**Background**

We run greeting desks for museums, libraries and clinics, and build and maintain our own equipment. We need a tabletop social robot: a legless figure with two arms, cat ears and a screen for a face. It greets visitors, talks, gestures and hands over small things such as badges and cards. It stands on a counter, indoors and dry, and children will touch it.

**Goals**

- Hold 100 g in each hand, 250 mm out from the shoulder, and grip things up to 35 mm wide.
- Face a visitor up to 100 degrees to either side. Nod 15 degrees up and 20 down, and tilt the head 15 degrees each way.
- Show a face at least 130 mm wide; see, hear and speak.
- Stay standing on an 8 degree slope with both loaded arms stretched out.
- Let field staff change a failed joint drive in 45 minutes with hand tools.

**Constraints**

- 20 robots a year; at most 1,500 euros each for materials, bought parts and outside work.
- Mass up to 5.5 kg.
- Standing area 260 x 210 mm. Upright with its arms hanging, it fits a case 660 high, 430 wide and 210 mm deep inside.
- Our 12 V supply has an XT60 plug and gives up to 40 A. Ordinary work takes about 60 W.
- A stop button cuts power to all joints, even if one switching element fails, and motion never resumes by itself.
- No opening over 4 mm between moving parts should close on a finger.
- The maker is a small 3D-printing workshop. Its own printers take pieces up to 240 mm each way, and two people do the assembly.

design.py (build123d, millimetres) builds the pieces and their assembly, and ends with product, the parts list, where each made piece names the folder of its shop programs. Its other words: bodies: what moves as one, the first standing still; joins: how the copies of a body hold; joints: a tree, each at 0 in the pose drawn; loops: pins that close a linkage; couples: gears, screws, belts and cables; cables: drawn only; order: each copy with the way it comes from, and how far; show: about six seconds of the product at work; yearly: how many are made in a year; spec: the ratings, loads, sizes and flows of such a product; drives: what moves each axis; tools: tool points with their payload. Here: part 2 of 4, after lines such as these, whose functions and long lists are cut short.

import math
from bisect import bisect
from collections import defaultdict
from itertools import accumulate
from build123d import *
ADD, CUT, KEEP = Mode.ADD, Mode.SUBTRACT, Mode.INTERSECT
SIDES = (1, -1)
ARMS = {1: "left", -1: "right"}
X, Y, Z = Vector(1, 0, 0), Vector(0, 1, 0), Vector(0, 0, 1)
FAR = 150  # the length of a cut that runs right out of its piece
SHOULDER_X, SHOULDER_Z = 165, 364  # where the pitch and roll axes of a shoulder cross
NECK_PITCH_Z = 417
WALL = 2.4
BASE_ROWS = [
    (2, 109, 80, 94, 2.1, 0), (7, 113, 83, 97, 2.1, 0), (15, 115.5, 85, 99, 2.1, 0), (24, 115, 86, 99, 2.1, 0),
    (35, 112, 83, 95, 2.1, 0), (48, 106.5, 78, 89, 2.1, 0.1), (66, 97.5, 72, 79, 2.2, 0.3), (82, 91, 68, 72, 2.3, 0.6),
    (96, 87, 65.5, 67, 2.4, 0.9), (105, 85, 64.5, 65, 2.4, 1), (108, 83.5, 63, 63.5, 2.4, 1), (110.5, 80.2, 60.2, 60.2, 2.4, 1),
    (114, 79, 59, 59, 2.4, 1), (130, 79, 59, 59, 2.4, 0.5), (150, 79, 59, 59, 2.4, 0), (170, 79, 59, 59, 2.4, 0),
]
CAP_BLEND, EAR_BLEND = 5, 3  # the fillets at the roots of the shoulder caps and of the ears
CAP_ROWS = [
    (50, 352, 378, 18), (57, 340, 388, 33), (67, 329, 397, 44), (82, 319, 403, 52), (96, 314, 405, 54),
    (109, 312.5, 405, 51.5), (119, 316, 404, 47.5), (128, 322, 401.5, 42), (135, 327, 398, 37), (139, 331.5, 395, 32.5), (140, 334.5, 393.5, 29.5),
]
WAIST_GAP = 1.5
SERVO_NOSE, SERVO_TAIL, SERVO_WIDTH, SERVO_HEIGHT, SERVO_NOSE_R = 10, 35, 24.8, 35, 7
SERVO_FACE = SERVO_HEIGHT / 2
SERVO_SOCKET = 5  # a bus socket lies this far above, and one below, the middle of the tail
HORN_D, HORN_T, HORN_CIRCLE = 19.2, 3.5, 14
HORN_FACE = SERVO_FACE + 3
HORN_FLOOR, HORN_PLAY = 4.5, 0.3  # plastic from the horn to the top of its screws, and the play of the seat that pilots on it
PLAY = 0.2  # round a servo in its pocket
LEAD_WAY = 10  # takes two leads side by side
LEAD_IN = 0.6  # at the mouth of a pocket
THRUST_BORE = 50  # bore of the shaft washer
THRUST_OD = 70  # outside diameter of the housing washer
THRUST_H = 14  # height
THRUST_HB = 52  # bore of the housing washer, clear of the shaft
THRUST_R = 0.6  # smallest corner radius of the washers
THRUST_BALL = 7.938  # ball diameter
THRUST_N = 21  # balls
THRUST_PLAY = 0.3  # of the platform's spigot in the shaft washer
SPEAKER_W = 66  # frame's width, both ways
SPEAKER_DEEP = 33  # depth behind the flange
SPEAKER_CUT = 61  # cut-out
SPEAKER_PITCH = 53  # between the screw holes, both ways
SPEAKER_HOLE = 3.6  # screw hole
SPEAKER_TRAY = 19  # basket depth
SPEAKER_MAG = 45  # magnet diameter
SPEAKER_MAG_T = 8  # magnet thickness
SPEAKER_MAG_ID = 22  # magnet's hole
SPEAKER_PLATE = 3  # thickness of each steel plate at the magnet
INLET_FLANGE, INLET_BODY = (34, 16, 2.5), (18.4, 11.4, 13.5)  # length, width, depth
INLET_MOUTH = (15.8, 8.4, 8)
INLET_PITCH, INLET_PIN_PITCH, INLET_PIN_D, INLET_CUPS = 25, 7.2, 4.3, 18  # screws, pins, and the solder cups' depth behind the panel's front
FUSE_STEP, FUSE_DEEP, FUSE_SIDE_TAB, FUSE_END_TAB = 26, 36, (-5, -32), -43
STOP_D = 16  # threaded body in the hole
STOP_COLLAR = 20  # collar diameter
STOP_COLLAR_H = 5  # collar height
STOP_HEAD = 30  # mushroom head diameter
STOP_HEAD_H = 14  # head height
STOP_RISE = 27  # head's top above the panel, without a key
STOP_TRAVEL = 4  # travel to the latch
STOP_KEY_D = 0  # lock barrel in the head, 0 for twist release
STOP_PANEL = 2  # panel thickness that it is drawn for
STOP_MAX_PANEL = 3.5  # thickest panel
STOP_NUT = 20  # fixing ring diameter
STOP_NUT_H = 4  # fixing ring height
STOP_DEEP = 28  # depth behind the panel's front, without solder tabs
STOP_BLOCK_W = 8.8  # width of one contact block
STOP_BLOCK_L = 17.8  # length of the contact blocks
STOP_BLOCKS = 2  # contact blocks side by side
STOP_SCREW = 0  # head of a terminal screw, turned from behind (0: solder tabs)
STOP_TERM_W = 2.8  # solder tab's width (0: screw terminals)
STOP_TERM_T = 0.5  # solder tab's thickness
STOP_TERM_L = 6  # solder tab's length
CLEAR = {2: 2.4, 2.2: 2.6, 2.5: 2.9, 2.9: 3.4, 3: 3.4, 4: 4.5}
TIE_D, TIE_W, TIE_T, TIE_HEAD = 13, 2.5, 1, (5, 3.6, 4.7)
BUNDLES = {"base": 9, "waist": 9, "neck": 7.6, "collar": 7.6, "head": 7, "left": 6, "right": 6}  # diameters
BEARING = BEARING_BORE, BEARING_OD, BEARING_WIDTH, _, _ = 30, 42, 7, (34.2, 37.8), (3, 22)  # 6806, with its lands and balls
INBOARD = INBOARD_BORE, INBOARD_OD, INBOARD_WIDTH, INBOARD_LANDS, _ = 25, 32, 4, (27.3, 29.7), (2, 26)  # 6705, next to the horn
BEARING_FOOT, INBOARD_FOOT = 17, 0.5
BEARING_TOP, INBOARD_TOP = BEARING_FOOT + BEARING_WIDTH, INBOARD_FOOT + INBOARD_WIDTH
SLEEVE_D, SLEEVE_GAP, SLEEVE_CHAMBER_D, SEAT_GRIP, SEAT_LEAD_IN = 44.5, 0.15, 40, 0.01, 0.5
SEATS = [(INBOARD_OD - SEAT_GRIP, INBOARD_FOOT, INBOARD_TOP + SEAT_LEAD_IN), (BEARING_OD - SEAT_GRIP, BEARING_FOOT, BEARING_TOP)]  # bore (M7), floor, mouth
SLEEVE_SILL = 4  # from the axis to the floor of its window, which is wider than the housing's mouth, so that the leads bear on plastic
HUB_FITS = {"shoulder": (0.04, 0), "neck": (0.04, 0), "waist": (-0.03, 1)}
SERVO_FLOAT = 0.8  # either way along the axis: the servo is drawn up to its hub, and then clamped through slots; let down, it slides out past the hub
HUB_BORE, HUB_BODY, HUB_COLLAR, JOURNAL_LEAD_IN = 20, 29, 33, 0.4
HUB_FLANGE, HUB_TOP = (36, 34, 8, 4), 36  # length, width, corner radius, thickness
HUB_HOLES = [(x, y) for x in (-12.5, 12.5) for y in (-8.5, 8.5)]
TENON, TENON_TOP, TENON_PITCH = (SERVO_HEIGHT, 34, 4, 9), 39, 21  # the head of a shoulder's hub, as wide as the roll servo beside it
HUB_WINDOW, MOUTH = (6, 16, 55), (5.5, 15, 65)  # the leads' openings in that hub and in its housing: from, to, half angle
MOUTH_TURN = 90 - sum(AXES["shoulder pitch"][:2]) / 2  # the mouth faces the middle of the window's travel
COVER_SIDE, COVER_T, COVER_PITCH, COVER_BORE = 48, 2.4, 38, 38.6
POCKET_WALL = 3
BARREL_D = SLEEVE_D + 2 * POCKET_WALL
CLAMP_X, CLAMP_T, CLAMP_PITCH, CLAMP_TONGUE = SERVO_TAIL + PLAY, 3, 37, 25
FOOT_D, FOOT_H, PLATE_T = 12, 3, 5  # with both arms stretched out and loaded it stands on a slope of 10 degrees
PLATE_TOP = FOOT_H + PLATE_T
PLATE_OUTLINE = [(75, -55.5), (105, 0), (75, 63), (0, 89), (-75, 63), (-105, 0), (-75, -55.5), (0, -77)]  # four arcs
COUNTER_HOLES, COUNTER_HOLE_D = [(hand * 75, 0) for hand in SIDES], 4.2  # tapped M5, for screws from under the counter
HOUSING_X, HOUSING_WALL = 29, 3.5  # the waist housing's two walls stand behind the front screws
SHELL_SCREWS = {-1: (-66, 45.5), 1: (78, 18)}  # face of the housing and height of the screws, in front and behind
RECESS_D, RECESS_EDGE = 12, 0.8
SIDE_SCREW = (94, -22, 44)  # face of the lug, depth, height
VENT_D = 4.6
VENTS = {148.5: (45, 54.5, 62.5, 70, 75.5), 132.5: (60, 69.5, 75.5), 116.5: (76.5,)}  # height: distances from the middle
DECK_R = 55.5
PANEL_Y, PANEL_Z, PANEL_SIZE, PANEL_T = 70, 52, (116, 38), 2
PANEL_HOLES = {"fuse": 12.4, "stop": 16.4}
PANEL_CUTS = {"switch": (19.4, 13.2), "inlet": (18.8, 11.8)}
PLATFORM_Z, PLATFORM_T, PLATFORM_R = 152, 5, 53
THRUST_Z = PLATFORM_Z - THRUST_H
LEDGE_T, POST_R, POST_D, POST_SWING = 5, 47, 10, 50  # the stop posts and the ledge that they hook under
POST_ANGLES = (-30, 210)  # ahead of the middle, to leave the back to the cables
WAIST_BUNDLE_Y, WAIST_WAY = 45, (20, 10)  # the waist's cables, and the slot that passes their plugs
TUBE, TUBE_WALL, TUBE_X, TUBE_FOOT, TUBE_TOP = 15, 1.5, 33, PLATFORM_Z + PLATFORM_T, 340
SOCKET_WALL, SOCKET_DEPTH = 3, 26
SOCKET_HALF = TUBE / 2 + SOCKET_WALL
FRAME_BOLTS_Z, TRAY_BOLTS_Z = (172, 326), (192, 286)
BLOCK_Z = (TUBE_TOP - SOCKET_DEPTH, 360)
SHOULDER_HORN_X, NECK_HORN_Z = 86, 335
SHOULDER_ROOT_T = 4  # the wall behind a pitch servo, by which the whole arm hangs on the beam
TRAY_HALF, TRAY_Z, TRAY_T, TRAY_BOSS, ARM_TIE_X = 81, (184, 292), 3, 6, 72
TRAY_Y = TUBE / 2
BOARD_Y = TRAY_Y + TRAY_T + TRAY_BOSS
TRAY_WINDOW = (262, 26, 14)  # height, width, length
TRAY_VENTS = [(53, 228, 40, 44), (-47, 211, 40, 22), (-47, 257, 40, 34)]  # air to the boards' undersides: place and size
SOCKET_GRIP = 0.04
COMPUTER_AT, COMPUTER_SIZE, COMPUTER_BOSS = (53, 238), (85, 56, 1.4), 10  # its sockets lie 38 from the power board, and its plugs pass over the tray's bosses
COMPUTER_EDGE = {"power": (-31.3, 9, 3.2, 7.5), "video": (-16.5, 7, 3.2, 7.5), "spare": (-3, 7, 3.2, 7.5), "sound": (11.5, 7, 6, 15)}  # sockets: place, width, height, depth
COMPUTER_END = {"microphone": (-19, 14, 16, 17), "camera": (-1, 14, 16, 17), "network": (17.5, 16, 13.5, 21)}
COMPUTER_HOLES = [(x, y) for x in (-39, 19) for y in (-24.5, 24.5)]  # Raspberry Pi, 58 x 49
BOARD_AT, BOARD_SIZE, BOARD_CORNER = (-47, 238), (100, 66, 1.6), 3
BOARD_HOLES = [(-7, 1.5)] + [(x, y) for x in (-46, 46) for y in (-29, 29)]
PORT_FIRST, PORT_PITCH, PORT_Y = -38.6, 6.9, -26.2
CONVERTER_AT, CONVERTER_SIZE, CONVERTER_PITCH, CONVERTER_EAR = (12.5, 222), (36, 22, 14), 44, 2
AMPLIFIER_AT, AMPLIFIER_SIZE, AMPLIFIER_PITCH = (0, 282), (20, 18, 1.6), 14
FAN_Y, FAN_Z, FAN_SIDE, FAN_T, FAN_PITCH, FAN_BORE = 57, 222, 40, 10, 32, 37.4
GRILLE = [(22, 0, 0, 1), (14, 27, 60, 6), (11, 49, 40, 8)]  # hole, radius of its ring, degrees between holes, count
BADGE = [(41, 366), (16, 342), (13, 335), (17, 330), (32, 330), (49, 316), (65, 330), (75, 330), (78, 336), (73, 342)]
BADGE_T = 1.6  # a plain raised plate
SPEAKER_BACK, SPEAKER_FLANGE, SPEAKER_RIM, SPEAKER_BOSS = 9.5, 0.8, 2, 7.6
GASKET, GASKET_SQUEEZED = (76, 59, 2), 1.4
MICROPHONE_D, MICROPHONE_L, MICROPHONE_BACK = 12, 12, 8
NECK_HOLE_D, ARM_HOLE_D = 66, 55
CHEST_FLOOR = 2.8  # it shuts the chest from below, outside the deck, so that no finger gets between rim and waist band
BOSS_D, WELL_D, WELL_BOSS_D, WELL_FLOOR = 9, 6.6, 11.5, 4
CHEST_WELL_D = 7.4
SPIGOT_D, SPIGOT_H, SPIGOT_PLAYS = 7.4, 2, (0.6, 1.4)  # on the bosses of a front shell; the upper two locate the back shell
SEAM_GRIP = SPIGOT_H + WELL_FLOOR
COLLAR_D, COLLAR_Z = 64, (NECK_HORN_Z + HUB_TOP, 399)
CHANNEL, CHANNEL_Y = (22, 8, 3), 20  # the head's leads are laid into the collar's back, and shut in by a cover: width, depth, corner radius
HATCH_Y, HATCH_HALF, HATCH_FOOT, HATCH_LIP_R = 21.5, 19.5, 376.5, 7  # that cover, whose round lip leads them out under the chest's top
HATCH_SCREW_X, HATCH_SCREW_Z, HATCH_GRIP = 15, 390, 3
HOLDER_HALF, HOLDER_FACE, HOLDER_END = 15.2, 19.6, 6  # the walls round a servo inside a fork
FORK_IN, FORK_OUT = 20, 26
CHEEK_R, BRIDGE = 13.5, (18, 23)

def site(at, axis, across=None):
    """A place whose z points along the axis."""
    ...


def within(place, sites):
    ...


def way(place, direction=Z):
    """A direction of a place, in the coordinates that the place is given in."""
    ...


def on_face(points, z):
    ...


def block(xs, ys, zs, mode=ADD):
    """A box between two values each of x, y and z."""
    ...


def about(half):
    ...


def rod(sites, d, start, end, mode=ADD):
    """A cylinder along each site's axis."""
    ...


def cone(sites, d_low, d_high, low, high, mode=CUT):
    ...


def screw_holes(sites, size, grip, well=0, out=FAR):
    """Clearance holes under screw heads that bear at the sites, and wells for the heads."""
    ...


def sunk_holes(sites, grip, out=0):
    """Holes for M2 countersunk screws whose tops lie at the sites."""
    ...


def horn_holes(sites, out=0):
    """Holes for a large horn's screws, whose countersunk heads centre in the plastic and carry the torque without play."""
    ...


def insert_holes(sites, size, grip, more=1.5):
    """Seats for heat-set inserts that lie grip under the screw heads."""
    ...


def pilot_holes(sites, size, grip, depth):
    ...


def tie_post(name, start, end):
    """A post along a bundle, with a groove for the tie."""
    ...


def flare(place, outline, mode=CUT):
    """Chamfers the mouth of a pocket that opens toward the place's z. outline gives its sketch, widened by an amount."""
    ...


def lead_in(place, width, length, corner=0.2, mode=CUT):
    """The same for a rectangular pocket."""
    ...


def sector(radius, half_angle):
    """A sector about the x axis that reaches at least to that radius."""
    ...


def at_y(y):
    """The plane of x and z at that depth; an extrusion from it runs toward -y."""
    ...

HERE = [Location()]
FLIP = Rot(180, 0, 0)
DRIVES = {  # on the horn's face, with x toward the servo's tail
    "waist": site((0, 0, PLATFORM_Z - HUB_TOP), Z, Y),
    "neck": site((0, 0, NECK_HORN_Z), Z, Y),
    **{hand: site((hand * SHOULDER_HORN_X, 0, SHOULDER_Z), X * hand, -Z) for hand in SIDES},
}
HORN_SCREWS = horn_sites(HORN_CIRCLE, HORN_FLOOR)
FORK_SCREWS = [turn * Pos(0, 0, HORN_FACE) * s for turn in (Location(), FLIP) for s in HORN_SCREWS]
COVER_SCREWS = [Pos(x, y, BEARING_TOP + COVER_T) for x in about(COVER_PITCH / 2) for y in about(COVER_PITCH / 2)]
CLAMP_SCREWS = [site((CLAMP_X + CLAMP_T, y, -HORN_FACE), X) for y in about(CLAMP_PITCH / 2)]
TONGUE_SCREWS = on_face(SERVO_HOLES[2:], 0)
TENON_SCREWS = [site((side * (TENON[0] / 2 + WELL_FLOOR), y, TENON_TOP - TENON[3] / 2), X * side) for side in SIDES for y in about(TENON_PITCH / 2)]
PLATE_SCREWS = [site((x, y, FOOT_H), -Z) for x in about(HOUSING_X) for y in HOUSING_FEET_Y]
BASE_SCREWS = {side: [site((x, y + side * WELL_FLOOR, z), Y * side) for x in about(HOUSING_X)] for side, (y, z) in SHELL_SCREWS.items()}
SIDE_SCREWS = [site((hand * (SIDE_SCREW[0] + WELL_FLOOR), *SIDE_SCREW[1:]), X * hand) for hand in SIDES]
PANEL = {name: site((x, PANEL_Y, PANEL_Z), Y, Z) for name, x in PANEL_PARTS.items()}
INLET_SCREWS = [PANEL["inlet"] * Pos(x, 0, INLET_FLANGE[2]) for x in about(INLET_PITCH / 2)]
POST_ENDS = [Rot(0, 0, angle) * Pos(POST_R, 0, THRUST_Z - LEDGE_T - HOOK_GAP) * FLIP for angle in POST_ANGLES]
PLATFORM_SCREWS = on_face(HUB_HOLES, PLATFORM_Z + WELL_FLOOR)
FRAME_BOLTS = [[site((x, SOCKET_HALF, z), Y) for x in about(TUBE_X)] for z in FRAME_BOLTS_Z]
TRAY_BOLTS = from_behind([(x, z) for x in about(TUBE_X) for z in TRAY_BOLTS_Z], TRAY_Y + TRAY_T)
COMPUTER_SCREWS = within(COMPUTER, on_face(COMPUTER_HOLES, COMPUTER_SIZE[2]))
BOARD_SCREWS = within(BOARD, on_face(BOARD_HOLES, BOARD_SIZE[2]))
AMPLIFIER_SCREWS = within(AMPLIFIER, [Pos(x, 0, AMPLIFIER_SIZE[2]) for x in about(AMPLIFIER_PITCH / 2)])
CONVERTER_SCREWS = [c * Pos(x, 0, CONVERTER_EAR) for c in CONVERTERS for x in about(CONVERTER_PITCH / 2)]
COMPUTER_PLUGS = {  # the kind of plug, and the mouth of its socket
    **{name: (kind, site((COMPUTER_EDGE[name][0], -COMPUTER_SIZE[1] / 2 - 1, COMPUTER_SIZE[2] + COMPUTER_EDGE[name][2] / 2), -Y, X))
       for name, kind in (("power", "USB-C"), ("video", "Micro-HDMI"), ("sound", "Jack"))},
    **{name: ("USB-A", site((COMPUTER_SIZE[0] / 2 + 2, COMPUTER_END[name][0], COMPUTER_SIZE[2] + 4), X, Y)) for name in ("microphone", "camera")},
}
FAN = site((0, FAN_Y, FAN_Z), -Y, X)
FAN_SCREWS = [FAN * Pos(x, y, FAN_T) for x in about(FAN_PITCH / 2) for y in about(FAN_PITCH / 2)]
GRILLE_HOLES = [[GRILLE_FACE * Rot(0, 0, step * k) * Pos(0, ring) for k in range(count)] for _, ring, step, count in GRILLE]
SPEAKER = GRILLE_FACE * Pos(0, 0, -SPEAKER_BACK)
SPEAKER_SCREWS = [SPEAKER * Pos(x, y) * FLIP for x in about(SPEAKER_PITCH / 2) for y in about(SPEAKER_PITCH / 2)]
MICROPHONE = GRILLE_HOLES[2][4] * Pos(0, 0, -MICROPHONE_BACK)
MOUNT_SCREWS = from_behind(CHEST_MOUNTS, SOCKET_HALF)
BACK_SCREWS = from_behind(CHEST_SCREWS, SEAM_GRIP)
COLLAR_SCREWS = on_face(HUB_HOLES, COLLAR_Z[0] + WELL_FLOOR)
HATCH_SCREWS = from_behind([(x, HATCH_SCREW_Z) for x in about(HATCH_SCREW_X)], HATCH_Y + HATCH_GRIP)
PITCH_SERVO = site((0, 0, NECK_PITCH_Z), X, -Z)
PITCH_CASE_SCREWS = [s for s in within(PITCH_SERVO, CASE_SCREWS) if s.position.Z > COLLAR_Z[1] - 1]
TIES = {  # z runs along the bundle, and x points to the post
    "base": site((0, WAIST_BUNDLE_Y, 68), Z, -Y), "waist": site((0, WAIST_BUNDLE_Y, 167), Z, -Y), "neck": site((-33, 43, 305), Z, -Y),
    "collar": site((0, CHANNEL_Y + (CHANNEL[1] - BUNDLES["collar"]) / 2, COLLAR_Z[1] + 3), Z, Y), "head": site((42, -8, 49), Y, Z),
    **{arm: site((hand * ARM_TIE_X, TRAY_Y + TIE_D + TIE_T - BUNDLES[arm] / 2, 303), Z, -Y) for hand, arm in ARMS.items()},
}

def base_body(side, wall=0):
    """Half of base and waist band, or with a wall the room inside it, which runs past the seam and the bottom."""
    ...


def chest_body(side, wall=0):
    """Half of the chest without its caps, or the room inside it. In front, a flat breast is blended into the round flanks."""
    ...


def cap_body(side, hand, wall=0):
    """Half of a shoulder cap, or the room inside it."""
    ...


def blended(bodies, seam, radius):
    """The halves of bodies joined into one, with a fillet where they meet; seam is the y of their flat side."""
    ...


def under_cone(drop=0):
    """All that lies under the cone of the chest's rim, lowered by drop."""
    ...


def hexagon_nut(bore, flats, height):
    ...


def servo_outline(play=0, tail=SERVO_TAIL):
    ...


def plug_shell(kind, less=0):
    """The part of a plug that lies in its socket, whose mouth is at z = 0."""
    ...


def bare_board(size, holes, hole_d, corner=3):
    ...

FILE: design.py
def make_computer():
    length, width, thick = COMPUTER_SIZE
    with BuildPart() as computer:
        add(bare_board(COMPUTER_SIZE, COMPUTER_HOLES, 2.7))
        for y, wide, high, deep in COMPUTER_END.values():
            block((length / 2 + 2 - deep, length / 2 + 2), (y - wide / 2, y + wide / 2), (thick, thick + high))
        for x, wide, high, deep in COMPUTER_EDGE.values():
            block((x - wide / 2, x + wide / 2), (-width / 2 - 1, deep - width / 2 - 1), (thick, thick + high))
        add([mouth * plug_shell(kind, SOCKET_GRIP) for kind, mouth in COMPUTER_PLUGS.values()], mode=CUT)
        block((-35.4, 15.4), (22, 27), (thick, thick + 8.5))  # pin header
        with Locations((-13, 4.5, thick)):  # the processor under its heat sink
            Box(15, 15, 3, align=(Align.CENTER, Align.CENTER, Align.MIN))
            with GridLocations(3.5, 0, 5, 1):
                Box(1, 15, 9, align=(Align.CENTER, Align.CENTER, Align.MIN))
    return computer.part


def make_converter():
    length, width, height = CONVERTER_SIZE
    with BuildPart() as converter:
        add(bare_board((CONVERTER_PITCH + 8, 10, CONVERTER_EAR), [(x, 0) for x in about(CONVERTER_PITCH / 2)], 3.2))
        block(about(length / 2), about(width / 2), (0, height))
        with Locations((0, 0, height)), GridLocations(0, 4, 1, 5):
            Box(length, 2, 5, mode=CUT)
    return converter.part


def make_amplifier():
    with BuildPart() as amplifier:
        add(bare_board(AMPLIFIER_SIZE, [(x, 0) for x in about(AMPLIFIER_PITCH / 2)], 2.6, 2))
        block(about(2), about(2), (0, 2.6))
        for y in about(6):
            block(about(4), (y - 2.5, y + 2.5), (0, 7))
    return amplifier.part


def make_microphone():
    with BuildPart() as microphone:
        rod(HERE, MICROPHONE_D, -MICROPHONE_L, 0)
        chamfer(microphone.edges().filter_by(GeomType.CIRCLE), 0.5)
    return microphone.part


def make_fan():
    """The air leaves toward -z."""
    with BuildPart() as fan:
        add(bare_board((FAN_SIDE, FAN_SIDE, FAN_T), [(x, y) for x in about(FAN_PITCH / 2) for y in about(FAN_PITCH / 2)], 3.5))
        rod(HERE, FAN_BORE, 0, FAN_T, CUT)
        rod(HERE, 21, 0, FAN_T - 0.5)
        with Locations((0, 0, 1)), PolarLocations(14.5, 3, -90):
            Box(10, 3.8, 2)
        with Locations((0, 0, 6)), PolarLocations(13.5, 7):
            Box(8, 8, 0.8, rotation=(40, 0, 0))
    return fan.part


def make_fuse_holder():
    """Like the switch, it has the panel's front at z = 0."""
    with BuildPart() as holder:
        rod(HERE, 15, 0, 3)
        rod(HERE, 12, -10, 9)
        rod(HERE, 11, -FUSE_STEP, 0)
        rod(HERE, 7.5, -FUSE_DEEP, 0)
        block(about(3.15), (FUSE_SIDE_TAB[0], FUSE_SIDE_TAB[0] + 0.8), (FUSE_SIDE_TAB[1] - 3, 1 - FUSE_STEP))
        block(about(3.15), about(0.4), (FUSE_END_TAB, -FUSE_DEEP))
    return holder.part


def make_fuse_nut():
    with BuildPart() as nut:
        with Locations((0, 0, -PANEL_T - 3)):
            add(hexagon_nut(12, 14, 3))
    return nut.part


def make_switch():
    with BuildPart() as switch:
        block(about(10.5), about(7.5), (0, 2))
        block(about(9.45), about(6.35), (-12.5, 0))
        with BuildSketch(Plane.XZ):
            Polygon((-8, 2), (8, 2), (8, 5), (0, 2.6), (-8, 2.6), align=None)  # rocker
            for hand in SIDES:  # snap wedges
                Polygon(*[(hand * 9.4, -PANEL_T), (hand * 10.15, -PANEL_T - 0.1), (hand * 9.4, -8)][::hand], align=None)
        extrude(amount=5, both=True)
        for x in (0, 7):
            block((x - 0.4, x + 0.4), about(2.4), (-20, -12.5))
    return switch.part


def thrust_helper(bore, outside):
    with BuildPart() as washer:
        Cylinder(outside / 2, (THRUST_H - 0.55 * THRUST_BALL) / 2, align=(Align.CENTER, Align.CENTER, Align.MIN))
        Cylinder(bore / 2, THRUST_H, mode=Mode.SUBTRACT)
        fillet(washer.edges().filter_by(GeomType.CIRCLE).group_by(Axis.Z)[0], THRUST_R)
        with Locations((0, 0, THRUST_H / 2 + 0.02 * THRUST_BALL - 0.02)):
            Torus((THRUST_BORE + THRUST_OD) / 4, 0.52 * THRUST_BALL, mode=Mode.SUBTRACT)  # the groove that the balls run in
    return washer.part


def make_thrust_housing_washer():
    return thrust_helper(THRUST_HB, THRUST_OD)


def make_thrust_balls():
    with BuildPart() as balls:
        Cylinder((THRUST_BORE + THRUST_OD) / 4 + 0.58 * THRUST_BALL, 0.35 * THRUST_BALL)  # the cage
        Cylinder((THRUST_BORE + THRUST_OD) / 4 - 0.58 * THRUST_BALL, THRUST_H, mode=Mode.SUBTRACT)
        with PolarLocations((THRUST_BORE + THRUST_OD) / 4, THRUST_N):
            Sphere(THRUST_BALL / 2)
    return Pos(0, 0, THRUST_H / 2) * balls.part


def make_thrust_shaft_washer():
    return Location((0, 0, THRUST_H), (180, 0, 0)) * thrust_helper(THRUST_BORE, THRUST_OD - 0.2)


def make_speaker_frame():
    a, b = SPEAKER_CUT / 2 - 1.5, min(SPEAKER_MAG / 2 + 3, SPEAKER_CUT / 2 - 2)
    with BuildPart() as frame:
        with BuildSketch(Plane.XZ):  # 0.8 mm sheet, pressed to a bowl
            with BuildLine():
                Polyline((0, -SPEAKER_TRAY), (b, -SPEAKER_TRAY), (a + 0.9, 0), (a + 0.9, 0.8), (a, 0.8), (b - 0.9, -SPEAKER_TRAY + 0.8), (0, -SPEAKER_TRAY + 0.8), close=True)
            make_face()
        revolve(axis=Axis.Z)
        with PolarLocations((a + b) / 2, 4):
            with Locations((0, 0, -SPEAKER_TRAY * 0.48)):
                Box(12, SPEAKER_CUT * 0.42, SPEAKER_TRAY * 0.5, mode=Mode.SUBTRACT)  # windows behind the cone
        with BuildSketch():
            with BuildSketch(mode=Mode.PRIVATE) as rounds:
                Circle(SPEAKER_W / 2)
                with GridLocations(SPEAKER_PITCH, SPEAKER_PITCH, 2, 2):
                    Circle(SPEAKER_HOLE)
            make_hull(rounds.sketch.edges())
            Circle(a, mode=Mode.SUBTRACT)
            with GridLocations(SPEAKER_PITCH, SPEAKER_PITCH, 2, 2):
                Circle(SPEAKER_HOLE / 2, mode=Mode.SUBTRACT)
        extrude(amount=0.8)
        with Locations((0, 0, -SPEAKER_TRAY), (0, 0, -SPEAKER_TRAY - SPEAKER_PLATE - SPEAKER_MAG_T)):
            Cylinder(SPEAKER_MAG / 2 - 1, SPEAKER_PLATE, align=(Align.CENTER, Align.CENTER, Align.MAX))
        with Locations((0, 0, -SPEAKER_TRAY)):
            Cylinder(SPEAKER_MAG_ID / 2 - 2, SPEAKER_DEEP - SPEAKER_TRAY, align=(Align.CENTER, Align.CENTER, Align.MAX))  # the pole
    return frame.part


def make_speaker_magnet():
    with BuildPart() as magnet:
        with Locations((0, 0, -SPEAKER_TRAY - SPEAKER_PLATE)):
            Cylinder(SPEAKER_MAG / 2, SPEAKER_MAG_T, align=(Align.CENTER, Align.CENTER, Align.MAX))
            Cylinder(SPEAKER_MAG_ID / 2, SPEAKER_MAG_T, align=(Align.CENTER, Align.CENTER, Align.MAX), mode=Mode.SUBTRACT)
        chamfer(magnet.edges().filter_by(GeomType.CIRCLE), 0.5)
    return magnet.part


def make_speaker_cone():
    a, c, low, roll = SPEAKER_CUT / 2 - 1.5, SPEAKER_MAG_ID / 2 - 1.4, -SPEAKER_TRAY + 2.5, 0.08 * SPEAKER_W
    with BuildPart() as cone:
        with BuildSketch(Plane.XZ):  # edge, half-round roll, cone and dust cap: one curve drawn twice, 0.4 mm apart
            with BuildLine():
                for z in (0.8, 1.2):
                    Line((a + 1.5, z), (a - 0.5, z))
                    ThreePointArc((a - 0.5, z), (a - 0.5 - roll / 2, z + 0.35 * roll), (a - 0.5 - roll, z))
                    Line((a - 0.5 - roll, z), (c, low + z))
                    ThreePointArc((c, low + z), (c / 2, low + z + 0.26 * c), (0, low + z + 0.35 * c))
                Line((a + 1.5, 0.8), (a + 1.5, 1.2))
                Line((0, low + 0.35 * c + 0.8), (0, low + 0.35 * c + 1.2))
            make_face()
        revolve(axis=Axis.Z)
        with BuildSketch(Plane.XY.offset(0.8)):  # the card ring that holds the edge down
            Circle(SPEAKER_W / 2 - 0.5)
            Circle(a + 0.5, mode=Mode.SUBTRACT)
            with GridLocations(SPEAKER_PITCH, SPEAKER_PITCH, 2, 2):
                Circle(SPEAKER_HOLE, mode=Mode.SUBTRACT)
        extrude(amount=1.2)
    return cone.part


def make_speaker_terminals():
    inner = SPEAKER_MAG / 2 - 0.9
    long = min(SPEAKER_CUT / 2 - 0.8, SPEAKER_MAG / 2 + 8) - inner  # so that the tags pass the cut-out
    with BuildPart() as terminals:
        with Locations((0, -inner, -SPEAKER_TRAY)):
            Box(10, 2.8, 1, align=(Align.CENTER, Align.MAX, Align.MAX))  # fibre board under the bowl's floor
        with Locations((-3, -inner, -SPEAKER_TRAY - 1), (3, -inner, -SPEAKER_TRAY - 1)):
            Box(2.4, long, 0.5, align=(Align.CENTER, Align.MAX, Align.MAX))
    return terminals.part


def make_inlet_shell():
    with BuildPart() as shell:
        add(bare_board(INLET_FLANGE, [(x, 0) for x in about(INLET_PITCH / 2)], 3.2))
        block(about(INLET_BODY[0] / 2), about(INLET_BODY[1] / 2), (-INLET_BODY[2], 0))
        with BuildSketch(Plane.XY.offset(INLET_FLANGE[2])) as mouth:  # keyed by two bevels at the minus pin
            Rectangle(*INLET_MOUTH[:2])
            chamfer(mouth.vertices().group_by(Axis.X)[0], 2.6)
        extrude(amount=-INLET_MOUTH[2], mode=CUT)
        rod(on_face([(x, 0) for x in about(INLET_PIN_PITCH / 2)], 0), INLET_PIN_D, -INLET_CUPS, 0, CUT)
    return shell.part


def make_inlet_pins():
    sites = on_face([(x, 0) for x in about(INLET_PIN_PITCH / 2)], 0)
    with BuildPart() as pins:
        rod(sites, INLET_PIN_D, -INLET_CUPS, INLET_FLANGE[2] - INLET_MOUTH[2])
        rod(sites, 3.5, INLET_FLANGE[2] - INLET_MOUTH[2], 1)
        rod(sites, 3.3, -INLET_CUPS, -INLET_BODY[2] - 0.5, CUT)
    return pins.part


def make_stop_body():
    with BuildPart() as body:
        Cylinder(STOP_COLLAR / 2, STOP_COLLAR_H, align=(Align.CENTER, Align.CENTER, Align.MIN))
        fillet(body.edges().group_by(Axis.Z)[-1], 1.2)
        Cylinder(STOP_D / 2, STOP_MAX_PANEL + STOP_NUT_H + 2, rotation=(180, 0, 0), align=(Align.CENTER, Align.CENTER, Align.MIN))
        with Locations((0, 0, STOP_COLLAR_H)):
            Cylinder(0.41 * STOP_D + 0.15, 2 * STOP_TRAVEL + 2, mode=Mode.SUBTRACT)  # the head's stem slides here
    return body.part


def make_stop_head():
    with BuildPart() as head:
        with Locations((0, 0, STOP_RISE - STOP_HEAD_H / 2)):
            Cylinder(STOP_HEAD / 2, STOP_HEAD_H)
        fillet(head.edges().group_by(Axis.Z)[-1], 0.5 * STOP_HEAD_H)
        fillet(head.edges().group_by(Axis.Z)[0], 1.5)
        with Locations((0, 0, STOP_COLLAR_H - 0.8)):
            Cylinder(0.41 * STOP_D, STOP_RISE - STOP_COLLAR_H - 2, align=(Align.CENTER, Align.CENTER, Align.MIN))
        if STOP_KEY_D:
            with Locations((0, 0, STOP_RISE - 1)):
                Cylinder(STOP_KEY_D / 2, 5, align=(Align.CENTER, Align.CENTER, Align.MIN))
            with Locations((0, 0, STOP_RISE + 4)):
                Box(2, 0.55 * STOP_KEY_D, 6, mode=Mode.SUBTRACT)  # keyway
        else:
            with BuildSketch(Plane.XY.offset(STOP_RISE)):  # arrows that show the way to turn
                for a in (0, 120, 240):
                    SlotArc(CenterArc((0, 0), 0.19 * STOP_HEAD, a, 60), 0.035 * STOP_HEAD)
                    with Locations(Location((0.19 * STOP_HEAD * math.cos(math.radians(a)), 0.19 * STOP_HEAD * math.sin(math.radians(a)), 0), (0, 0, a + 30))):
                        RegularPolygon(0.07 * STOP_HEAD, 3)
            extrude(amount=-0.7, mode=Mode.SUBTRACT)
    return head.part


def make_stop_nut():
    with BuildPart() as nut:
        with Locations((0, 0, -STOP_PANEL - STOP_NUT_H / 2)):
            Cylinder(STOP_NUT / 2, STOP_NUT_H)
            with PolarLocations(STOP_NUT / 2, 12):
                Cylinder(0.05 * STOP_NUT, STOP_NUT_H, mode=Mode.SUBTRACT)
            Cylinder(STOP_D / 2, STOP_NUT_H, mode=Mode.SUBTRACT)
    return nut.part


def make_stop_contacts():
    top = -STOP_MAX_PANEL - STOP_NUT_H - 2
    with BuildPart() as contacts:
        with Locations((0, 0, top - 3)):
            Box(STOP_COLLAR, STOP_COLLAR, 6)  # coupling on the body's end
        fillet(contacts.edges().filter_by(Axis.Z), 2)
        with Locations((0, 0, (top - 6 - STOP_DEEP) / 2)):
            with GridLocations(STOP_BLOCK_W, 0, STOP_BLOCKS, 1):
                Box(STOP_BLOCK_W - 0.3, STOP_BLOCK_L, STOP_DEEP + top - 6)
        if STOP_SCREW:
            with GridLocations(STOP_BLOCK_W, STOP_BLOCK_L, STOP_BLOCKS, 2):
                with Locations((0, 0, 8 - STOP_DEEP)):
                    Box(4.5, 12, 4.5, mode=Mode.SUBTRACT)  # the wire goes in at the block's end
            with GridLocations(STOP_BLOCK_W, STOP_BLOCK_L - 10, STOP_BLOCKS, 2):
                with Locations((0, 0, -STOP_DEEP)):
                    Cylinder(STOP_SCREW / 2 + 0.5, 6, mode=Mode.SUBTRACT)
                with Locations((0, 0, 2.2 - STOP_DEEP)):
                    Cylinder(STOP_SCREW / 2, 2.4)  # terminal screw, sunk
                with Locations((0, 0, 1 - STOP_DEEP)):
                    Box(STOP_SCREW, 1, 1.6, mode=Mode.SUBTRACT)
        else:
            with Locations((0, 0, -STOP_DEEP - STOP_TERM_L / 2)):
                with GridLocations(STOP_BLOCK_W, STOP_BLOCK_L - 1.6 * STOP_TERM_W, STOP_BLOCKS, 2):
                    Box(STOP_TERM_W, STOP_TERM_T, STOP_TERM_L)
    return contacts.part


# ---- Seats that several pieces share


def barrel_top(cover):
    """At the waist, which has no cover, the sleeve stands out of the thrust bearing's seat."""
    return BEARING_TOP if cover else THRUST_Z - DRIVES["waist"].position.Z


def drive_housing(cover):
    """The walls round a servo, its hub and its bearings, with the horn's face at z = 0."""
    with BuildPart() as housing:
        block((-SERVO_NOSE - POCKET_WALL, CLAMP_X), about(SERVO_WIDTH / 2 + POCKET_WALL), (-2 * HORN_FACE, 0))
        block((CLAMP_X - 10, CLAMP_X), about(CLAMP_PITCH / 2 + 4.5), (-HORN_FACE - 5, -HORN_FACE + 5))
        rod(HERE, BARREL_D, -POCKET_WALL, barrel_top(cover))
        if cover:
            with BuildSketch(Plane.XY.offset(BEARING_TOP)):
                RectangleRounded(COVER_SIDE, COVER_SIDE, (COVER_SIDE - COVER_PITCH) / 2)
            extrude(amount=-BEARING_WIDTH - 2)
    return housing.part


def drive_room(cover):
    """What is cut from that housing. The servo slides in from its tail's side, and is centred by its horn's screws in the hub."""
    end = CLAMP_X + CLAMP_T
    with BuildPart() as room:
        with BuildSketch(Plane.XY.offset(-HORN_FACE)):
            add(servo_outline(PLAY, end))
        extrude(amount=SERVO_FACE + SERVO_FLOAT, both=True)
        lead_in(site((CLAMP_X, 0, -HORN_FACE), X, Y), SERVO_WIDTH + 2 * PLAY, SERVO_HEIGHT + 2 * SERVO_FLOAT, mode=ADD)
        block((0, end), about(HORN_D / 2 + 0.6), (-HORN_T, INBOARD_FOOT))
        block((CLAMP_TONGUE - 0.5, end), about(SERVO_WIDTH / 2 + PLAY), (-HORN_T, SERVO_FLOAT))
        rod(HERE, INBOARD_BORE + 1, SERVO_FACE - HORN_FACE + SERVO_FLOAT, 0)
        rod(HERE, INBOARD_LANDS[1] + 0.3, -0.5, INBOARD_FOOT)
        bed, mouth = SLEEVE_D + 2 * SLEEVE_GAP, barrel_top(cover)
        rod(HERE, bed, INBOARD_FOOT, mouth)
        cone(HERE, bed, bed + 2 * LEAD_IN, mouth - LEAD_IN, mouth, ADD)
        rod(CLAMP_SCREWS, 4, -CLAMP_T - 6.5, -CLAMP_T)
        if cover:
            rod(COVER_SCREWS, 4, -COVER_T - 6.5, -COVER_T)
    return room.part


def half_pocket(place, seam=0):
    """Cuts the pocket in which the horn's side of a servo lies, with a lead-in where it opens at the seam."""
    extrude(place * servo_outline(PLAY, SERVO_TAIL + PLAY), amount=SERVO_FACE, dir=way(place), mode=CUT)
    flare(place * Pos(0, 0, seam) * FLIP, lambda more: servo_outline(PLAY + more, SERVO_TAIL + PLAY + more))
    rod([place], HORN_D + 1.2, 0, FORK_OUT, CUT)


def holder_room():
    """The pocket of a servo that slides in tail first, with ways for both its horns."""
    with BuildPart() as room:
        block((-SERVO_NOSE - 5, SERVO_TAIL + PLAY), about(SERVO_WIDTH / 2 + PLAY), about(SERVO_FACE + 0.1))
        rod(HERE, HORN_D + 1.2, *about(FORK_OUT))
        block((-SERVO_NOSE - 5, 0), about(HORN_D / 2 + 0.6), about(FORK_OUT))
    return room.part


def holder_pocket(place):
    """Cuts that pocket, with a lead-in at its mouth."""
    add(place * holder_room(), mode=CUT)
    lead_in(place * site((-HOLDER_END, 0, 0), -X, Y), SERVO_WIDTH + 2 * PLAY, SERVO_HEIGHT + 0.2)


def horn_seats(place):
    """Cuts the seats and screw holes of a fork that slides over both horns of a servo; the place's x points into the fork."""
    r, far = (HORN_D + HORN_PLAY) / 2, CHEEK_R + 1
    with BuildPart(mode=Mode.PRIVATE) as seats:
        with BuildSketch(Plane.XZ):  # ramps lead the horns from the open end up to their seats
            Polygon((0, -HORN_FACE), (r, -HORN_FACE), (far, -HORN_FACE - 1), (far, HORN_FACE + 1), (r, HORN_FACE), (0, HORN_FACE), align=None)
        revolve(axis=Axis.Z)
        block((-far, 0), about(r), about(FORK_OUT), KEEP)
        rod(HERE, 2 * r, *about(HORN_FACE))
    add(place * seats.part, mode=CUT)
    horn_holes(within(place, FORK_SCREWS), FORK_OUT)


def shell_spigots(screws):
    """The spigots on a front shell's bosses, each with the seat of an insert."""
    rod(screws, SPIGOT_D, -SEAM_GRIP, -WELL_FLOOR - 0.4)
    cone(screws, SPIGOT_D, SPIGOT_D - 0.8, -WELL_FLOOR - 0.4, -WELL_FLOOR, ADD)
    insert_holes(screws, 3, WELL_FLOOR)


def shell_wells(screws, well=WELL_D):
    """Cuts a back shell's seats for those spigots, and the wells of its screws."""
    top = max(s.position.Z for s in screws)
    for s in screws:
        play = SPIGOT_PLAYS[s.position.Z < top]
        rod([s], SPIGOT_D + play, -SEAM_GRIP, -WELL_FLOOR, CUT)
        rod([s], 3 + max(play, 0.6), -WELL_FLOOR, 0, CUT)
    rod(screws, well, 0, FAR, CUT)


# ---- Base


def vent_sites(side):
    _, half, depth, _, fullness, _ = BASE_ROWS[-1]
    for z, row in VENTS.items():
        for x in row:
            y = depth * (1 - (x / half) ** fullness) ** (1 / fullness)
            out = (x / half) ** (fullness - 1) / half, (y / depth) ** (fullness - 1) / depth
            yield from (site((hand * x, side * y, z), (hand * out[0], side * out[1], 0)) for hand in SIDES)


def make_base(side):
    """The front (-1) or back half of base and waist band."""
    with BuildPart(mode=Mode.PRIVATE) as room:
        add(base_body(side, WALL))
        add(under_cone(WAIST_GAP + WALL + 0.4), mode=KEEP)
        rod(BASE_SCREWS[side], RECESS_D + 5, -WELL_FLOOR, 40, CUT)
        if side < 0:
            rod(SIDE_SCREWS, RECESS_D + 5, -WELL_FLOOR, 30, CUT)
        else:  # a well for the rear panel
            block(about(PANEL_SIZE[0] / 2 + WALL), (PANEL_Y - PANEL_T, FAR), [PANEL_Z + z for z in about(PANEL_SIZE[1] / 2 + WALL)], CUT)
            rod(INLET_SCREWS, 6, -INLET_FLANGE[2] - 8, -INLET_FLANGE[2], CUT)
            for hand in SIDES:
                block((hand * (SIDE_SCREW[0] - 8), hand * FAR), (-2, 8), [SIDE_SCREW[2] + z for z in about(6)], CUT)
    with BuildPart() as base:
        add(base_body(side))
        add(under_cone(WAIST_GAP), mode=KEEP)
        add(room.part, mode=CUT)
        rod(HERE, 2 * DECK_R, PLATFORM_Z - 10, PLATFORM_Z + 30, CUT)
        rod(list(vent_sites(side)), VENT_D, -6, 2, CUT)
        recesses = BASE_SCREWS[side] + SIDE_SCREWS * (side < 0)
        rod(recesses, RECESS_D, 0, FAR, CUT)
        fillet(base.edges(Select.LAST).filter_by(GeomType.BSPLINE), RECESS_EDGE)
        screw_holes(BASE_SCREWS[side], 4, WELL_FLOOR)
        if side < 0:
            screw_holes(SIDE_SCREWS, 3, WELL_FLOOR)
        else:  # lugs that reach into the front half, and the rear panel
            for hand in SIDES:
                block((hand * (SIDE_SCREW[0] - 8), hand * SIDE_SCREW[0]), (SIDE_SCREW[1] - 6, 1), [SIDE_SCREW[2] + z for z in about(6)])
            insert_holes(SIDE_SCREWS, 3, WELL_FLOOR)
            block(about(PANEL_SIZE[0] / 2), (PANEL_Y, FAR), [PANEL_Z + z for z in about(PANEL_SIZE[1] / 2)], CUT)
            for name, d in PANEL_HOLES.items():
                rod([PANEL[name]], d, -PANEL_T - 1, 1, CUT)
            for name, size in PANEL_CUTS.items():
                with Locations(PANEL[name]):
                    Box(*size, 2 * PANEL_T + 2, mode=CUT)
            pilot_holes(INLET_SCREWS, 2.9, INLET_FLANGE[2], 8)
    return base.part


def make_ballast_plate():
    with BuildPart() as plate:
        with BuildSketch():
            with BuildLine():
                for start, middle, end in zip(PLATE_OUTLINE[::2], PLATE_OUTLINE[1::2], PLATE_OUTLINE[2::2] + PLATE_OUTLINE[:1]):
                    ThreePointArc(start, middle, end)
            make_face()
            with Locations(*[(s.position.X, s.position.Y) for s in PLATE_SCREWS]):
                Circle(CLEAR[4] / 2, mode=CUT)
            with Locations(*COUNTER_HOLES):
                Circle(COUNTER_HOLE_D / 2, mode=CUT)
        extrude(amount=PLATE_T)
    return plate.part

def make_waist_housing():
    ledge = THRUST_Z - LEDGE_T
    (front, front_z), (back, back_z) = SHELL_SCREWS[-1], SHELL_SCREWS[1]
    with BuildPart() as housing:
        with BuildSketch(*[Plane.YZ.offset(x) for x in about(HOUSING_X)]):
            Polygon((front + 6, PLATE_TOP), (back, PLATE_TOP), (back, back_z + 7), (34, back_z + 7), (22, ledge), (-22, ledge),
                    (-30, front_z + 25), (front, front_z + 6), (front, front_z - 6), align=None)
            Polygon((-40, 20), (20, 20), (16, 45), (-8, 66), (-40, 45), align=None, mode=CUT)
        extrude(amount=HOUSING_WALL / 2, both=True)
        block(about(HOUSING_X), (-SERVO_NOSE - POCKET_WALL, -SERVO_NOSE - 0.5), (PLATE_TOP, ledge))
        block(about(HOUSING_X), (-SERVO_NOSE - 1, 22), (DRIVES["waist"].position.Z - 2 * HORN_FACE, DRIVES["waist"].position.Z - 2 * HORN_FACE + POCKET_WALL))
        add(DRIVES["waist"] * drive_housing(cover=False))
        rod(HERE, THRUST_OD + 6, ledge, THRUST_Z + 2)
        rod(HERE, THRUST_OD + 0.4, THRUST_Z, THRUST_Z + 2, CUT)
        with BuildSketch(Plane.XY.offset(ledge)):  # ears with the slots of the stop posts
            for angle in POST_ANGLES:
                SlotArc(CenterArc((0, 0), POST_R - 1, angle - POST_SWING, 2 * POST_SWING), POST_D + 10)
                SlotArc(CenterArc((0, 0), POST_R, angle - POST_SWING, 2 * POST_SWING), POST_D + 0.8, mode=CUT)
        extrude(amount=LEDGE_T)
        floor = DRIVES["waist"].position.Z - 2 * HORN_FACE
        block(about(TIE_D / 2 + TIE_T), (SERVO_TAIL - 5, WAIST_BUNDLE_Y - BUNDLES["base"] / 2), (floor - 2, floor + 2))
        tie_post("base", -5, floor - TIES["base"].position.Z)
        rod(PLATE_SCREWS, 11, -PLATE_T - 12, -PLATE_T)
        for side in SIDES:
            rod(BASE_SCREWS[side], 11, -WELL_FLOOR - 12, -WELL_FLOOR)
            insert_holes(BASE_SCREWS[side], 4, WELL_FLOOR)
        insert_holes(PLATE_SCREWS, 4, PLATE_T, 2)
        add(DRIVES["waist"] * drive_room(cover=False), mode=CUT)
    return housing.part


def flange_outline(play=0):
    with BuildSketch() as outline:
        RectangleRounded(HUB_FLANGE[0] + 2 * play, HUB_FLANGE[1] + 2 * play, HUB_FLANGE[2] + play)
    return outline.sketch


def hub_journals(kind):
    """Diameter, start and shoulder of the journal in each bearing."""
    grip, gap = HUB_FITS[kind]
    return (INBOARD_BORE + grip, 0, INBOARD_TOP + 0.5 + gap), (BEARING_BORE + grip, BEARING_FOOT - 1, BEARING_TOP + gap)


def make_hub(kind):
    """The hollow shaft from a horn through both bearings. It ends in a flange, or at a shoulder in a tenon and takes the arm's leads."""
    shoulder, (inboard, outboard) = kind == "shoulder", hub_journals(kind)
    (length, width, corner, thick), top = (TENON, TENON_TOP) if shoulder else (HUB_FLANGE, HUB_TOP)
    with BuildPart() as hub:
        rod(HERE, HUB_BODY, inboard[2], outboard[1])
        for d, start, end in (inboard, outboard):
            cone(HERE, d - 2 * JOURNAL_LEAD_IN, d, start, start + JOURNAL_LEAD_IN, ADD)
            rod(HERE, d, start + JOURNAL_LEAD_IN, end)
        rod(HERE, HUB_COLLAR, outboard[2], top - thick)
        with BuildSketch(Plane.XY.offset(top)):
            RectangleRounded(length, width, corner)
        extrude(amount=-thick)
        rod(HERE, HUB_BORE, HORN_FLOOR, top, CUT)
        horn_holes(HORN_SCREWS)
        if shoulder:
            low, high, half = HUB_WINDOW
            wall = (HUB_BODY - HUB_BORE) / 2
            with BuildSketch(Plane.XY.offset(low)):  # the window passes a plug, and its round edges lead the cables
                add(sector(HUB_BODY / 2, half))
                with PolarLocations((HUB_BORE + wall) / 2, 2, -half, 2 * half, endpoint=True):
                    Circle(wall / 2 - 0.1, mode=CUT)
            extrude(amount=high - low, mode=CUT)
            block(about(LEAD_WAY / 2), about(width), (top - 5, top), CUT)
            insert_holes(TENON_SCREWS, 3, WELL_FLOOR)
        else:
            insert_holes(on_face(HUB_HOLES, HUB_TOP), 3, 0, 0.6)
    return hub.part


def make_bearing_sleeve():
    """One for each drive; at a shoulder the arm's leads pass its window, which faces x."""
    with BuildPart() as sleeve:
        rod(HERE, SLEEVE_D, INBOARD_FOOT, BEARING_TOP)
        rod(HERE, SLEEVE_CHAMBER_D, SEATS[0][2], BEARING_FOOT, CUT)
        for d, floor, mouth in SEATS:
            rod(HERE, d, floor, mouth, CUT)
            cone(HERE, d, d + 2 * SEAT_LEAD_IN, mouth - SEAT_LEAD_IN, mouth)
        block((SLEEVE_SILL, FAR), about(FAR), MOUTH[:2], CUT)
    return sleeve.part


def make_bearing_cover():
    with BuildPart() as cover:
        with BuildSketch(Plane.XY.offset(BEARING_TOP)):
            RectangleRounded(COVER_SIDE, COVER_SIDE, (COVER_SIDE - COVER_PITCH) / 2)
            Circle(COVER_BORE / 2, mode=CUT)
        extrude(amount=COVER_T)
        screw_holes(COVER_SCREWS, 3, COVER_T)
    return cover.part


def make_servo_clamp():
    """Its tongue is screwed to the servo's case, and takes the reaction of the torque to the housing."""
    with BuildPart() as clamp:
        with BuildSketch(Plane.YZ.offset(CLAMP_X)):
            with Locations((0, -HORN_FACE)):
                Rectangle(SERVO_WIDTH, HORN_FACE, align=(Align.CENTER, Align.MIN))
                RectangleRounded(CLAMP_PITCH + 9, 26, 5)
                RectangleRounded(13, 2 * SERVO_SOCKET + 7, 2, mode=CUT)
                with GridLocations(CLAMP_PITCH, 0, 2, 1):
                    SlotCenterToCenter(2 * SERVO_FLOAT, CLEAR[3], rotation=90, mode=CUT)
        extrude(amount=CLAMP_T)
        block((CLAMP_TONGUE, CLAMP_X), about(SERVO_WIDTH / 2), (SERVO_FACE - HORN_FACE, 0))
        sunk_holes(TONGUE_SCREWS, HORN_FACE - SERVO_FACE)
    return clamp.part


def tube_sockets(floor, mouth):
    """Cuts the seats of the spine tubes."""
    half = TUBE / 2 + 0.15
    for x in about(TUBE_X):
        block((x - half, x + half), about(half), (floor, mouth), CUT)
        lead_in(site((x, 0, mouth), Z * (mouth - floor), X), 2 * half, 2 * half)


def flange_seat(z, depth):
    """Cuts the recess that takes a hub's flange from below."""
    with BuildSketch(Plane.XY.offset(z), mode=Mode.PRIVATE) as outline:
        add(flange_outline(PLAY))
    extrude(outline.sketch, amount=-depth, mode=CUT)
    lead_in(site((0, 0, z - depth), -Z, X), *(size + 2 * PLAY for size in HUB_FLANGE[:2]), HUB_FLANGE[2] + PLAY)


def make_platform():
    top = TUBE_FOOT + SOCKET_DEPTH
    with BuildPart() as platform:
        rod(HERE, 2 * PLATFORM_R, PLATFORM_Z, TUBE_FOOT)
        rod(HERE, THRUST_BORE - THRUST_PLAY, PLATFORM_Z - HUB_FLANGE[3], PLATFORM_Z)
        chamfer(platform.edges().sort_by(Axis.Z)[0], 0.5)
        flange_seat(PLATFORM_Z, HUB_FLANGE[3])
        for hand in SIDES:  # sockets, with lugs for the chest front
            block((hand * (TUBE_X - SOCKET_HALF), hand * (PLATFORM_R - 0.5)), about(SOCKET_HALF), (TUBE_FOOT, top))
        tube_sockets(TUBE_FOOT, top)
        rod(POST_ENDS, POST_D, 0, POST_ENDS[0].position.Z - PLATFORM_Z)
        insert_holes(POST_ENDS, 4, 0, 4)
        rod(HERE, HUB_BORE, PLATFORM_Z, TUBE_FOOT, CUT)
        with BuildSketch(Plane.XY.offset(PLATFORM_Z)):
            with Locations((0, WAIST_BUNDLE_Y + (WAIST_WAY[1] - BUNDLES["waist"]) / 2)):
                SlotOverall(*WAIST_WAY)
        extrude(amount=PLATFORM_T, mode=CUT)
        fillet(platform.edges(Select.LAST).group_by(Axis.Z)[0], 1.5)
        tie_post("waist", TUBE_FOOT - TIES["waist"].position.Z, 5)
        screw_holes(PLATFORM_SCREWS, 3, WELL_FLOOR, 6.2, 2)
        screw_holes(FRAME_BOLTS[0], 4, 2 * SOCKET_HALF)
        screw_holes(MOUNT_SCREWS[1::2], 3, 2 * SOCKET_HALF)
    return platform.part


# ---- Torso


def make_spine_tube():
    with BuildPart() as tube:
        with BuildSketch():
            Rectangle(TUBE, TUBE)
            Rectangle(TUBE - 2 * TUBE_WALL, TUBE - 2 * TUBE_WALL, mode=CUT)
        extrude(amount=TUBE_TOP - TUBE_FOOT)
        rod([site((0, 0, z - TUBE_FOOT), Y) for z in FRAME_BOLTS_Z + TRAY_BOLTS_Z], CLEAR[4], *about(TUBE), CUT)
    return tube.part


def make_shoulder_block():
    drives = [DRIVES[name] for name in ("neck", *SIDES)]
    pocket = SHOULDER_HORN_X - HORN_FACE - SERVO_FACE - SERVO_FLOAT
    with BuildPart() as beam:
        block(about(SHOULDER_HORN_X - 2 * HORN_FACE + 1), about(SOCKET_HALF), (BLOCK_Z[0], NECK_HORN_Z + 10))
        for hand in SIDES:
            block((hand * (COVER_SIDE / 2 + 4), hand * (SHOULDER_HORN_X - 2 * HORN_FACE + 1)), about(SOCKET_HALF), BLOCK_Z)
            block((hand * (pocket - SHOULDER_ROOT_T), hand * pocket), about(SERVO_WIDTH / 2 + POCKET_WALL), (SHOULDER_Z - CLAMP_X, SHOULDER_Z + SERVO_NOSE + POCKET_WALL))
        add([drive * drive_housing(cover=True) for drive in drives])
        tie, floor = TIES["neck"].position, NECK_HORN_Z - 2 * HORN_FACE
        block((tie.X - TIE_D / 2 - TIE_T, -SERVO_WIDTH / 2), (SERVO_TAIL - 10, tie.Y - BUNDLES["neck"] / 2), (floor, floor + 5))
        tie_post("neck", floor - tie.Z, 6)
        add([drive * drive_room(cover=True) for drive in drives], mode=CUT)
        low, high, half = MOUTH
        for hand in SIDES:
            mouth = DRIVES[hand] * Pos(0, 0, low) * Rot(0, 0, hand * MOUTH_TURN)
            extrude(mouth * sector(BARREL_D / 2, half), amount=high - low, dir=way(mouth), mode=CUT)
        tube_sockets(TUBE_TOP, BLOCK_Z[0])
        screw_holes(FRAME_BOLTS[1], 4, 2 * SOCKET_HALF)
        screw_holes(MOUNT_SCREWS[::2], 3, 2 * SOCKET_HALF)
    return beam.part


def make_tray():
    with BuildPart() as tray:
        with BuildSketch(at_y(TRAY_Y + TRAY_T)):
            with Locations((0, sum(TRAY_Z) / 2)):
                RectangleRounded(2 * TRAY_HALF, TRAY_Z[1] - TRAY_Z[0], 5)
            with Locations((0, TRAY_WINDOW[0])):
                RectangleRounded(*TRAY_WINDOW[1:], 4, mode=CUT)
            for x, z, width, length in TRAY_VENTS:
                with Locations((x, z)):
                    RectangleRounded(width, length, 6, mode=CUT)
        extrude(amount=TRAY_T)
        edge = BOARD_AT[0] - BOARD_SIZE[1] / 2
        block((edge, edge + 2), (TRAY_Y, BOARD_Y), [BOARD_AT[1] + z for z in about(PORT_FIRST)])  # a rib under the bus plugs
        for arm in ARMS.values():
            tie_post(arm, TRAY_Z[1] - 2 - TIES[arm].position.Z, 5)
        for screws, thick, boss in ((COMPUTER_SCREWS, COMPUTER_SIZE[2], COMPUTER_BOSS), (BOARD_SCREWS, BOARD_SIZE[2], TRAY_BOSS), (AMPLIFIER_SCREWS, AMPLIFIER_SIZE[2], TRAY_BOSS)):
            rod(screws, 6, -thick - boss, -thick)
            pilot_holes(screws, 2.2, thick, TRAY_BOSS + 1)
        rod(CONVERTER_SCREWS, 7, -CONVERTER_EAR - TRAY_T - TRAY_BOSS, -CONVERTER_EAR - 1)
        pilot_holes(CONVERTER_SCREWS, 2.9, CONVERTER_EAR, TRAY_T + TRAY_BOSS)
        screw_holes(TRAY_BOLTS, 4, TRAY_T)
    return tray.part


def make_power_board():
    return bare_board(BOARD_SIZE, BOARD_HOLES, 2.7, BOARD_CORNER)


def chest_floor():
    """What the room inside the chest leaves standing above the cone of its rim."""
    with BuildPart() as floor:
        add(under_cone(-CHEST_FLOOR))
        rod(HERE, 2 * DECK_R, 0, BLOCK_Z[0], CUT)
    return floor.part


def chest_half(side, room):
    """The shell that the room leaves, with the openings for waist, neck and arms."""
    with BuildPart() as shell:
        add(blended([chest_body(side), *(cap_body(side, hand) for hand in SIDES)], 0, CAP_BLEND))
        if side < 0:
            with BuildSketch(at_y(-30), mode=Mode.PRIVATE) as outline:
                Polygon(*BADGE, align=None)
                fillet(outline.vertices(), 3)
            add(Pos(0, -BADGE_T, 0) * chest_body(side) & extrude(at_y(-30) * outline.sketch_local, amount=60, dir=-Y, mode=Mode.PRIVATE))
        add([room, under_cone()], mode=CUT)
        rod(HERE, NECK_HOLE_D, COLLAR_Z[0] - 4, NECK_PITCH_Z, CUT)
        rod([site((0, 0, SHOULDER_Z), X * hand) for hand in SIDES], ARM_HOLE_D, CAP_ROWS[-1][0] - 10, SHOULDER_X, CUT)
    return shell.part


def make_chest_front():
    seat = SPEAKER_RIM + GASKET_SQUEEZED
    with BuildPart(mode=Mode.PRIVATE) as room:  # bosses and baffle
        add([chest_body(-1, WALL), *(cap_body(-1, hand, WALL) for hand in SIDES)])
        add(chest_floor(), mode=CUT)
        rod(MOUNT_SCREWS, BOSS_D, -FAR, -2 * SOCKET_HALF, CUT)
        rod(BACK_SCREWS, BOSS_D, -FAR, -SEAM_GRIP, CUT)
        rod([SPEAKER], SPEAKER_W + 17, seat, 20, CUT)
        rod(SPEAKER_SCREWS, SPEAKER_BOSS, -12, -SPEAKER_FLANGE, CUT)
        rod([MICROPHONE], MICROPHONE_D + 4, -6, 20, CUT)
    with BuildPart() as front:
        add(chest_half(-1, room.part))
        rod([SPEAKER], GASKET[1], 0, seat + WALL, CUT)
        rod(GRILLE_HOLES[1], GRILLE[1][0] + 6, -SPEAKER_BACK + seat - 0.1, -SPEAKER_BACK + seat + WALL, CUT)
        for (d, *_), holes in zip(GRILLE, GRILLE_HOLES):
            rod(holes, d, -MICROPHONE_BACK - 1 if d < MICROPHONE_D else -5, 10, CUT)
        rod([MICROPHONE], MICROPHONE_D + 0.2, -MICROPHONE_L, 0, CUT)
        insert_holes(SPEAKER_SCREWS, 3, SPEAKER_FLANGE, 2)
        insert_holes(MOUNT_SCREWS, 3, 2 * SOCKET_HALF)
        shell_spigots(BACK_SCREWS)
    return front.part


def make_chest_back():
    with BuildPart(mode=Mode.PRIVATE) as room:
        add([chest_body(1, WALL), *(cap_body(1, hand, WALL) for hand in SIDES)])
        add(chest_floor(), mode=CUT)
        rod(BACK_SCREWS, WELL_BOSS_D, -SEAM_GRIP, FAR, CUT)
        with Locations(FAN):
            Box(FAN_SIDE + 2, FAN_SIDE + 2, 20, align=(Align.CENTER, Align.CENTER, Align.MAX), mode=CUT)
    with BuildPart() as back:
        add(chest_half(1, room.part))
        shell_wells(BACK_SCREWS, CHEST_WELL_D)
        pilot_holes(FAN_SCREWS, 2.9, FAN_T, 6.5)
        rod([FAN], FAN_BORE, -6, 0, CUT)
        rod([FAN, *(FAN * Rot(0, 0, 360 / count * k) * Pos(r, 0) for r, count in ((7.5, 6), (15, 12)) for k in range(count))], 5.5, -20, -5, CUT)
    return back.part


def make_speaker_gasket():
    with BuildPart() as gasket:
        with BuildSketch():
            Circle(GASKET[0] / 2)
            Circle(GASKET[1] / 2, mode=CUT)
            with GridLocations(SPEAKER_PITCH, SPEAKER_PITCH, 2, 2):
                Circle(SPEAKER_BOSS / 2 + 0.3, mode=CUT)
        extrude(amount=GASKET[2])
    return gasket.part


# ---- Neck and head


def collar_body():
    """The round of the neck with the channel of the head's leads, before it is parted into collar and cover."""
    low, high = COLLAR_Z
    with BuildPart() as body:
        rod(HERE, COLLAR_D, low - 2, high)
        fillet(body.edges().sort_by(Axis.Z)[-1], 1.5)
        with BuildSketch(Plane.XY.offset(high)):
            with Locations((0, CHANNEL_Y)):
                RectangleRounded(*CHANNEL)
        extrude(amount=low + WELL_FLOOR - high, mode=CUT)
    return body.part


def make_collar():
    low, high = COLLAR_Z
    with BuildPart() as collar:
        add(collar_body())
        block(about(HATCH_HALF + PLAY), (HATCH_Y, FAR), (HATCH_FOOT, high), CUT)  # the cover's seat
        block(about(CHANNEL[0] / 2), (CHANNEL_Y - 0.5, FAR), (low - 2, HATCH_FOOT), CUT)  # the leads' outlet
        fillet([edge for edge in collar.edges(Select.LAST).filter_by(Axis.Z) if edge.center().Y > CHANNEL_Y + CHANNEL[1]], 3)
        flange_seat(low, 2)
        block(about(HOLDER_FACE), about(HOLDER_HALF), (high, NECK_PITCH_Z + HOLDER_END))
        holder_pocket(PITCH_SERVO)
        block(about(SERVO_FACE + 0.1), about(SERVO_WIDTH / 2 + PLAY), (low + WELL_FLOOR, high), CUT)
        rod(HERE, HUB_BORE, low, high, CUT)
        block(about(8), (0, CHANNEL_Y), (low + WELL_FLOOR, NECK_PITCH_Z - SERVO_TAIL), CUT)  # way for the pitch servo's lead
        screw_holes(COLLAR_SCREWS, 3, WELL_FLOOR)
        sunk_holes(PITCH_CASE_SCREWS, 3, COLLAR_D)
        pilot_holes(HATCH_SCREWS, 2.2, HATCH_GRIP, 7.2)
    return collar.part


def make_collar_cover():
    """It shuts the channel all round. The leads are tied to its post, so that yaw and pitch each keep their own slack."""
    wall, back = CHANNEL_Y + CHANNEL[1] / 2, COLLAR_D / 2
    with BuildPart() as cover:
        add(collar_body())
        block(about(HATCH_HALF), (HATCH_Y, FAR), (HATCH_FOOT, COLLAR_Z[1]), KEEP)
        with BuildSketch(Plane.YZ):
            heel = back - 2
            Polygon((HATCH_Y, HATCH_FOOT), (heel, HATCH_FOOT), (wall, HATCH_FOOT + heel - wall), (wall, HATCH_SCREW_Z), (HATCH_Y, HATCH_SCREW_Z), align=None)
        extrude(amount=CHANNEL[0] / 2, both=True, mode=CUT)
        fillet(cover.edges().filter_by(Axis.X).sort_by_distance((0, wall, HATCH_FOOT + heel - wall))[0], HATCH_LIP_R)
        tie_post("collar", COLLAR_Z[1] - 2 - TIES["collar"].position.Z, 4)
        rod(HERE, COLLAR_D, HATCH_FOOT, NECK_PITCH_Z, KEEP)
        screw_holes(HATCH_SCREWS, 2.2, HATCH_GRIP, 4.8)
    return cover.part
